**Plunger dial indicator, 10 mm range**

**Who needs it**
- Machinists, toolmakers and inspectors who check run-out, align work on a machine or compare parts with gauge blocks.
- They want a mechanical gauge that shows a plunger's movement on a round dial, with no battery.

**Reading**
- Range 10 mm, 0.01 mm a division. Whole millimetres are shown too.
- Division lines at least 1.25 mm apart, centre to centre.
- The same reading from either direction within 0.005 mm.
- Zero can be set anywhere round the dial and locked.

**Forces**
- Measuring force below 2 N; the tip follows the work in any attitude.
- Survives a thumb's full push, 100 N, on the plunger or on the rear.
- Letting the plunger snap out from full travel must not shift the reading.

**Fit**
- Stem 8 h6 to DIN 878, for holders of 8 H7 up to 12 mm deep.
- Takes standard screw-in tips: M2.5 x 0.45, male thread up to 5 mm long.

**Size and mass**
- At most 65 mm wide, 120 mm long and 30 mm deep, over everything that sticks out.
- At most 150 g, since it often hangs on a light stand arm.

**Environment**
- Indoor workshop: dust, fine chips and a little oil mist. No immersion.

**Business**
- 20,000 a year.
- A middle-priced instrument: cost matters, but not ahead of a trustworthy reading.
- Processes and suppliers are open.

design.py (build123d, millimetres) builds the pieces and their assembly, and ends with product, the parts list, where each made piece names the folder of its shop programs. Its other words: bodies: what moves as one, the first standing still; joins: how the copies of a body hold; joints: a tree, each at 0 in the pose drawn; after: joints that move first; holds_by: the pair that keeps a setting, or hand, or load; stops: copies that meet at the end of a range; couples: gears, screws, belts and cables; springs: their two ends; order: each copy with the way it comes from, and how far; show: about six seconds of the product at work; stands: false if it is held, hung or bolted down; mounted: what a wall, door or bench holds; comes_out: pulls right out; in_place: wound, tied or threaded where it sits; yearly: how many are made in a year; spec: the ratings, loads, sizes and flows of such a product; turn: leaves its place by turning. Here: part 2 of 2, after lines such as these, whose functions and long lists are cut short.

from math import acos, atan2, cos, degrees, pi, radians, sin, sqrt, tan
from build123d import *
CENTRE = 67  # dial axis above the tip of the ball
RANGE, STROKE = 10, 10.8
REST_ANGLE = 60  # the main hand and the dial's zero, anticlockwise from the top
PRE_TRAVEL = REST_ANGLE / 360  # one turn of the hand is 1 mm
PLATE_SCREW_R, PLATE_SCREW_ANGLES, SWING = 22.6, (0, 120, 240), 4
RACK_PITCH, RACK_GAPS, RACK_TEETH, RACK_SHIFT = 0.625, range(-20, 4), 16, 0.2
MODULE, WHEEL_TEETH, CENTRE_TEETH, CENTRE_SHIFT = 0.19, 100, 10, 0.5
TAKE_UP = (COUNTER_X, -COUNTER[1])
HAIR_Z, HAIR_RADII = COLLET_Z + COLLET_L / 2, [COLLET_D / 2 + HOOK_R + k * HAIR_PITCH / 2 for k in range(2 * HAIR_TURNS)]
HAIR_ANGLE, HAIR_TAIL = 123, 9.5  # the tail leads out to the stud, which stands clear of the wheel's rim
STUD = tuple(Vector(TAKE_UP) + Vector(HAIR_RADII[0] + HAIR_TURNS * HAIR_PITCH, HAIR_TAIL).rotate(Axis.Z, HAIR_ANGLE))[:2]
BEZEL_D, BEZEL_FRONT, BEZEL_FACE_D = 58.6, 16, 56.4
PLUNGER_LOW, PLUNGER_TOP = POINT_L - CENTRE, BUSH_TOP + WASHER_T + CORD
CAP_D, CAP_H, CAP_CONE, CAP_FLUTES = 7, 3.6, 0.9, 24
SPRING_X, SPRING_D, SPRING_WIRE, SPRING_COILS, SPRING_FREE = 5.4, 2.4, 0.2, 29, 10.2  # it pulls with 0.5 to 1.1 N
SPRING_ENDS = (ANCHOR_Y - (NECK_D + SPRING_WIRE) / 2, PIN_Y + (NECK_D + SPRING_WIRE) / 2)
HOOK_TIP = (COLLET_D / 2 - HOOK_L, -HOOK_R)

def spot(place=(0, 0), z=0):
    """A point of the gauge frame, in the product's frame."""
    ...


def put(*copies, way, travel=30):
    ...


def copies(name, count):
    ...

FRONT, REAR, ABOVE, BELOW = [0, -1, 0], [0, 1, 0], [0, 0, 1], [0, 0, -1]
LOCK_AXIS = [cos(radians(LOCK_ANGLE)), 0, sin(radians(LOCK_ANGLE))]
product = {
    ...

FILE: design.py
    "stops": [
        {"joint": "plunger", "at": 0, "between": ["Cushion ring-1", "Washer-1"]},
        # Up to 0.25 sooner if a corner of the hexagon faces the bush
        {"joint": "plunger", "at": STROKE, "between": ["Guide pin-1", "Top bush-1"]},
        {"joint": "lock", "at": 0, "between": ["Lock screw-1", "Clamp shoe-1"]},
    ],

    "couples": [
        {"follows": "counter", "drive": "plunger", "ratio": 360 / (RACK_TEETH * RACK_PITCH), "between": ["Rack pinion-1", "Plunger-1"]},
        {"follows": "pointer", "drive": "counter", "ratio": -WHEEL_TEETH / CENTRE_TEETH, "between": ["Centre pinion-1", "Wheel-1"]},
        {"follows": "take-up", "drive": "pointer", "ratio": -CENTRE_TEETH / WHEEL_TEETH, "between": ["Wheel-2", "Centre pinion-1"]},
    ],
    "springs": [
        {"copy": "Return spring-1", "from": ["frame", spot((SPRING_X, SPRING_ENDS[0]))], "to": ["plunger", spot((SPRING_X, SPRING_ENDS[1]))]},
        # Both ends are staked fast in their slits: the tail in the stud, the hook in the collet
        {"copy": "Hairspring-1", "from": ["frame", spot(STUD, HAIR_Z)],
         "to": ["take-up", spot(tuple(Vector(TAKE_UP) + Vector(HOOK_TIP).rotate(Axis.Z, HAIR_ANGLE)), HAIR_Z)]},
    ],
    "order": [
        put("Case-1", way=ABOVE), put("Stem-1", way=BELOW), put("Top bush-1", way=ABOVE),  # then both bores are lapped in line
        put("Plunger-1", way=BELOW, travel=90),
        # The plunger is still free, and is turned a quarter turn so that a nut driver reaches the pin through the open back
        {"put": ["Guide pin-1"], "path": [[4, 0, 0], [0, 20, 0]]},
        put("Washer-1", way=ABOVE), put("Cushion ring-1", way=ABOVE), put("Top cap-1", way=ABOVE),
        {"group": "point", "steps": [put("Contact point-1", way=ABOVE), put("Ball-1", way=BELOW)]}, put("@point", way=BELOW),
        {"group": "drive", "steps": [put("Rack pinion-1", way=REAR), put("Wheel-1", way=FRONT)]},
        {"group": "hairspring", "steps": [put("Hairspring-1", way=REAR), put("Collet-1", way=REAR), put("Hairspring stud-1", way=FRONT)]},
        {"group": "take-up", "steps": [put("Take-up arbor-1", way=REAR), put("Wheel-2", way=FRONT), put("@hairspring", way=FRONT)]},
        {"group": "movement", "steps": [
            put("Main plate-1", way=REAR), put(*copies("Low pillar", 2), *copies("High pillar", 2), way=REAR),
            put("Centre pinion-1", way=REAR), put("@drive", way=REAR), put("@take-up", way=REAR),
            put("Low bridge-1", "High bridge-1", way=REAR), put(*copies("Bridge screw", 4), way=REAR)]},
        # The train is first turned on by HAIR_PRELOAD to load the hairspring, and held so until it meshes
        {**put("@movement", way=FRONT), "turn": {"at": spot(), "axis": REAR, "angle": SWING}},
        put(*copies("Plate screw", 3), way=FRONT),  # only snug at first
        {"group": "guide", "steps": [put("Guide-1", way=REAR), put("Spring anchor-1", way=[-1, 0, 0])]},
        {"put": ["@guide"], "path": [[1.5, 0, 0], [0, 25, 0]]},
        put(*copies("Guide screw", 2), way=REAR), put("Return spring-1", way=REAR),
        # With the plunger guided and sprung, the mesh is set; the plate screws get 0.05 N m and are sealed with lacquer
        {"put": ["Bezel ring-1"], "in_place": "opened"},
        put("Inner dial-1", "Wave washer-1", way=FRONT), put("Outer dial-1", way=FRONT),
        # An anvil backs the rack pinion's rear pivot while the small hand is pressed on
        {"group": "small hand", "steps": [put("Small hand-1", way=REAR), put("Small hub-1", way=FRONT)]}, put("@small hand", way=FRONT),
        {"group": "main hand", "steps": [put("Main hand-1", way=REAR), put("Main hub-1", way=FRONT)]}, put("@main hand", way=FRONT),
        put("Bezel-1", way=FRONT), put("Crystal-1", way=FRONT), put("Crystal ring-1", way=FRONT),
        put("Clamp shoe-1", way=LOCK_AXIS), put("Lock screw-1", way=LOCK_AXIS),
        put("Back-1", way=REAR), put(*copies("Back screw", 3), way=REAR),
    ],
    "show": [
        {"move": {"plunger": PRE_TRAVEL, "lock": 180}, "seconds": 0.5}, {"move": {"bezel": -REST_ANGLE}, "seconds": 0.7},
        {"move": {"lock": 0}, "seconds": 0.4}, {"move": {"plunger": PRE_TRAVEL + 1}, "seconds": 1.2},
        {"move": {"plunger": PRE_TRAVEL + RANGE}, "seconds": 2.2}, {"move": {"plunger": 0}, "seconds": 1.5},
    ],
    "stands": False,
    "mounted": ["Stem-1"],
    "spec": {
        "size": [BEZEL_D, None, CENTRE + PLUNGER_TOP + CAP_H + CAP_CONE], "grams": 130, "mates": [["Plunger-1", "M2.5"]],
        "work": [{"drive": "plunger", "by": "finger", "out": "pointer", "travel": 360 * STROKE}],
        "loads": [{"joint": "plunger", "newtons": 100}],  # a thumb's full push, which ends on the inward stop; the hands turn freely
    },
}
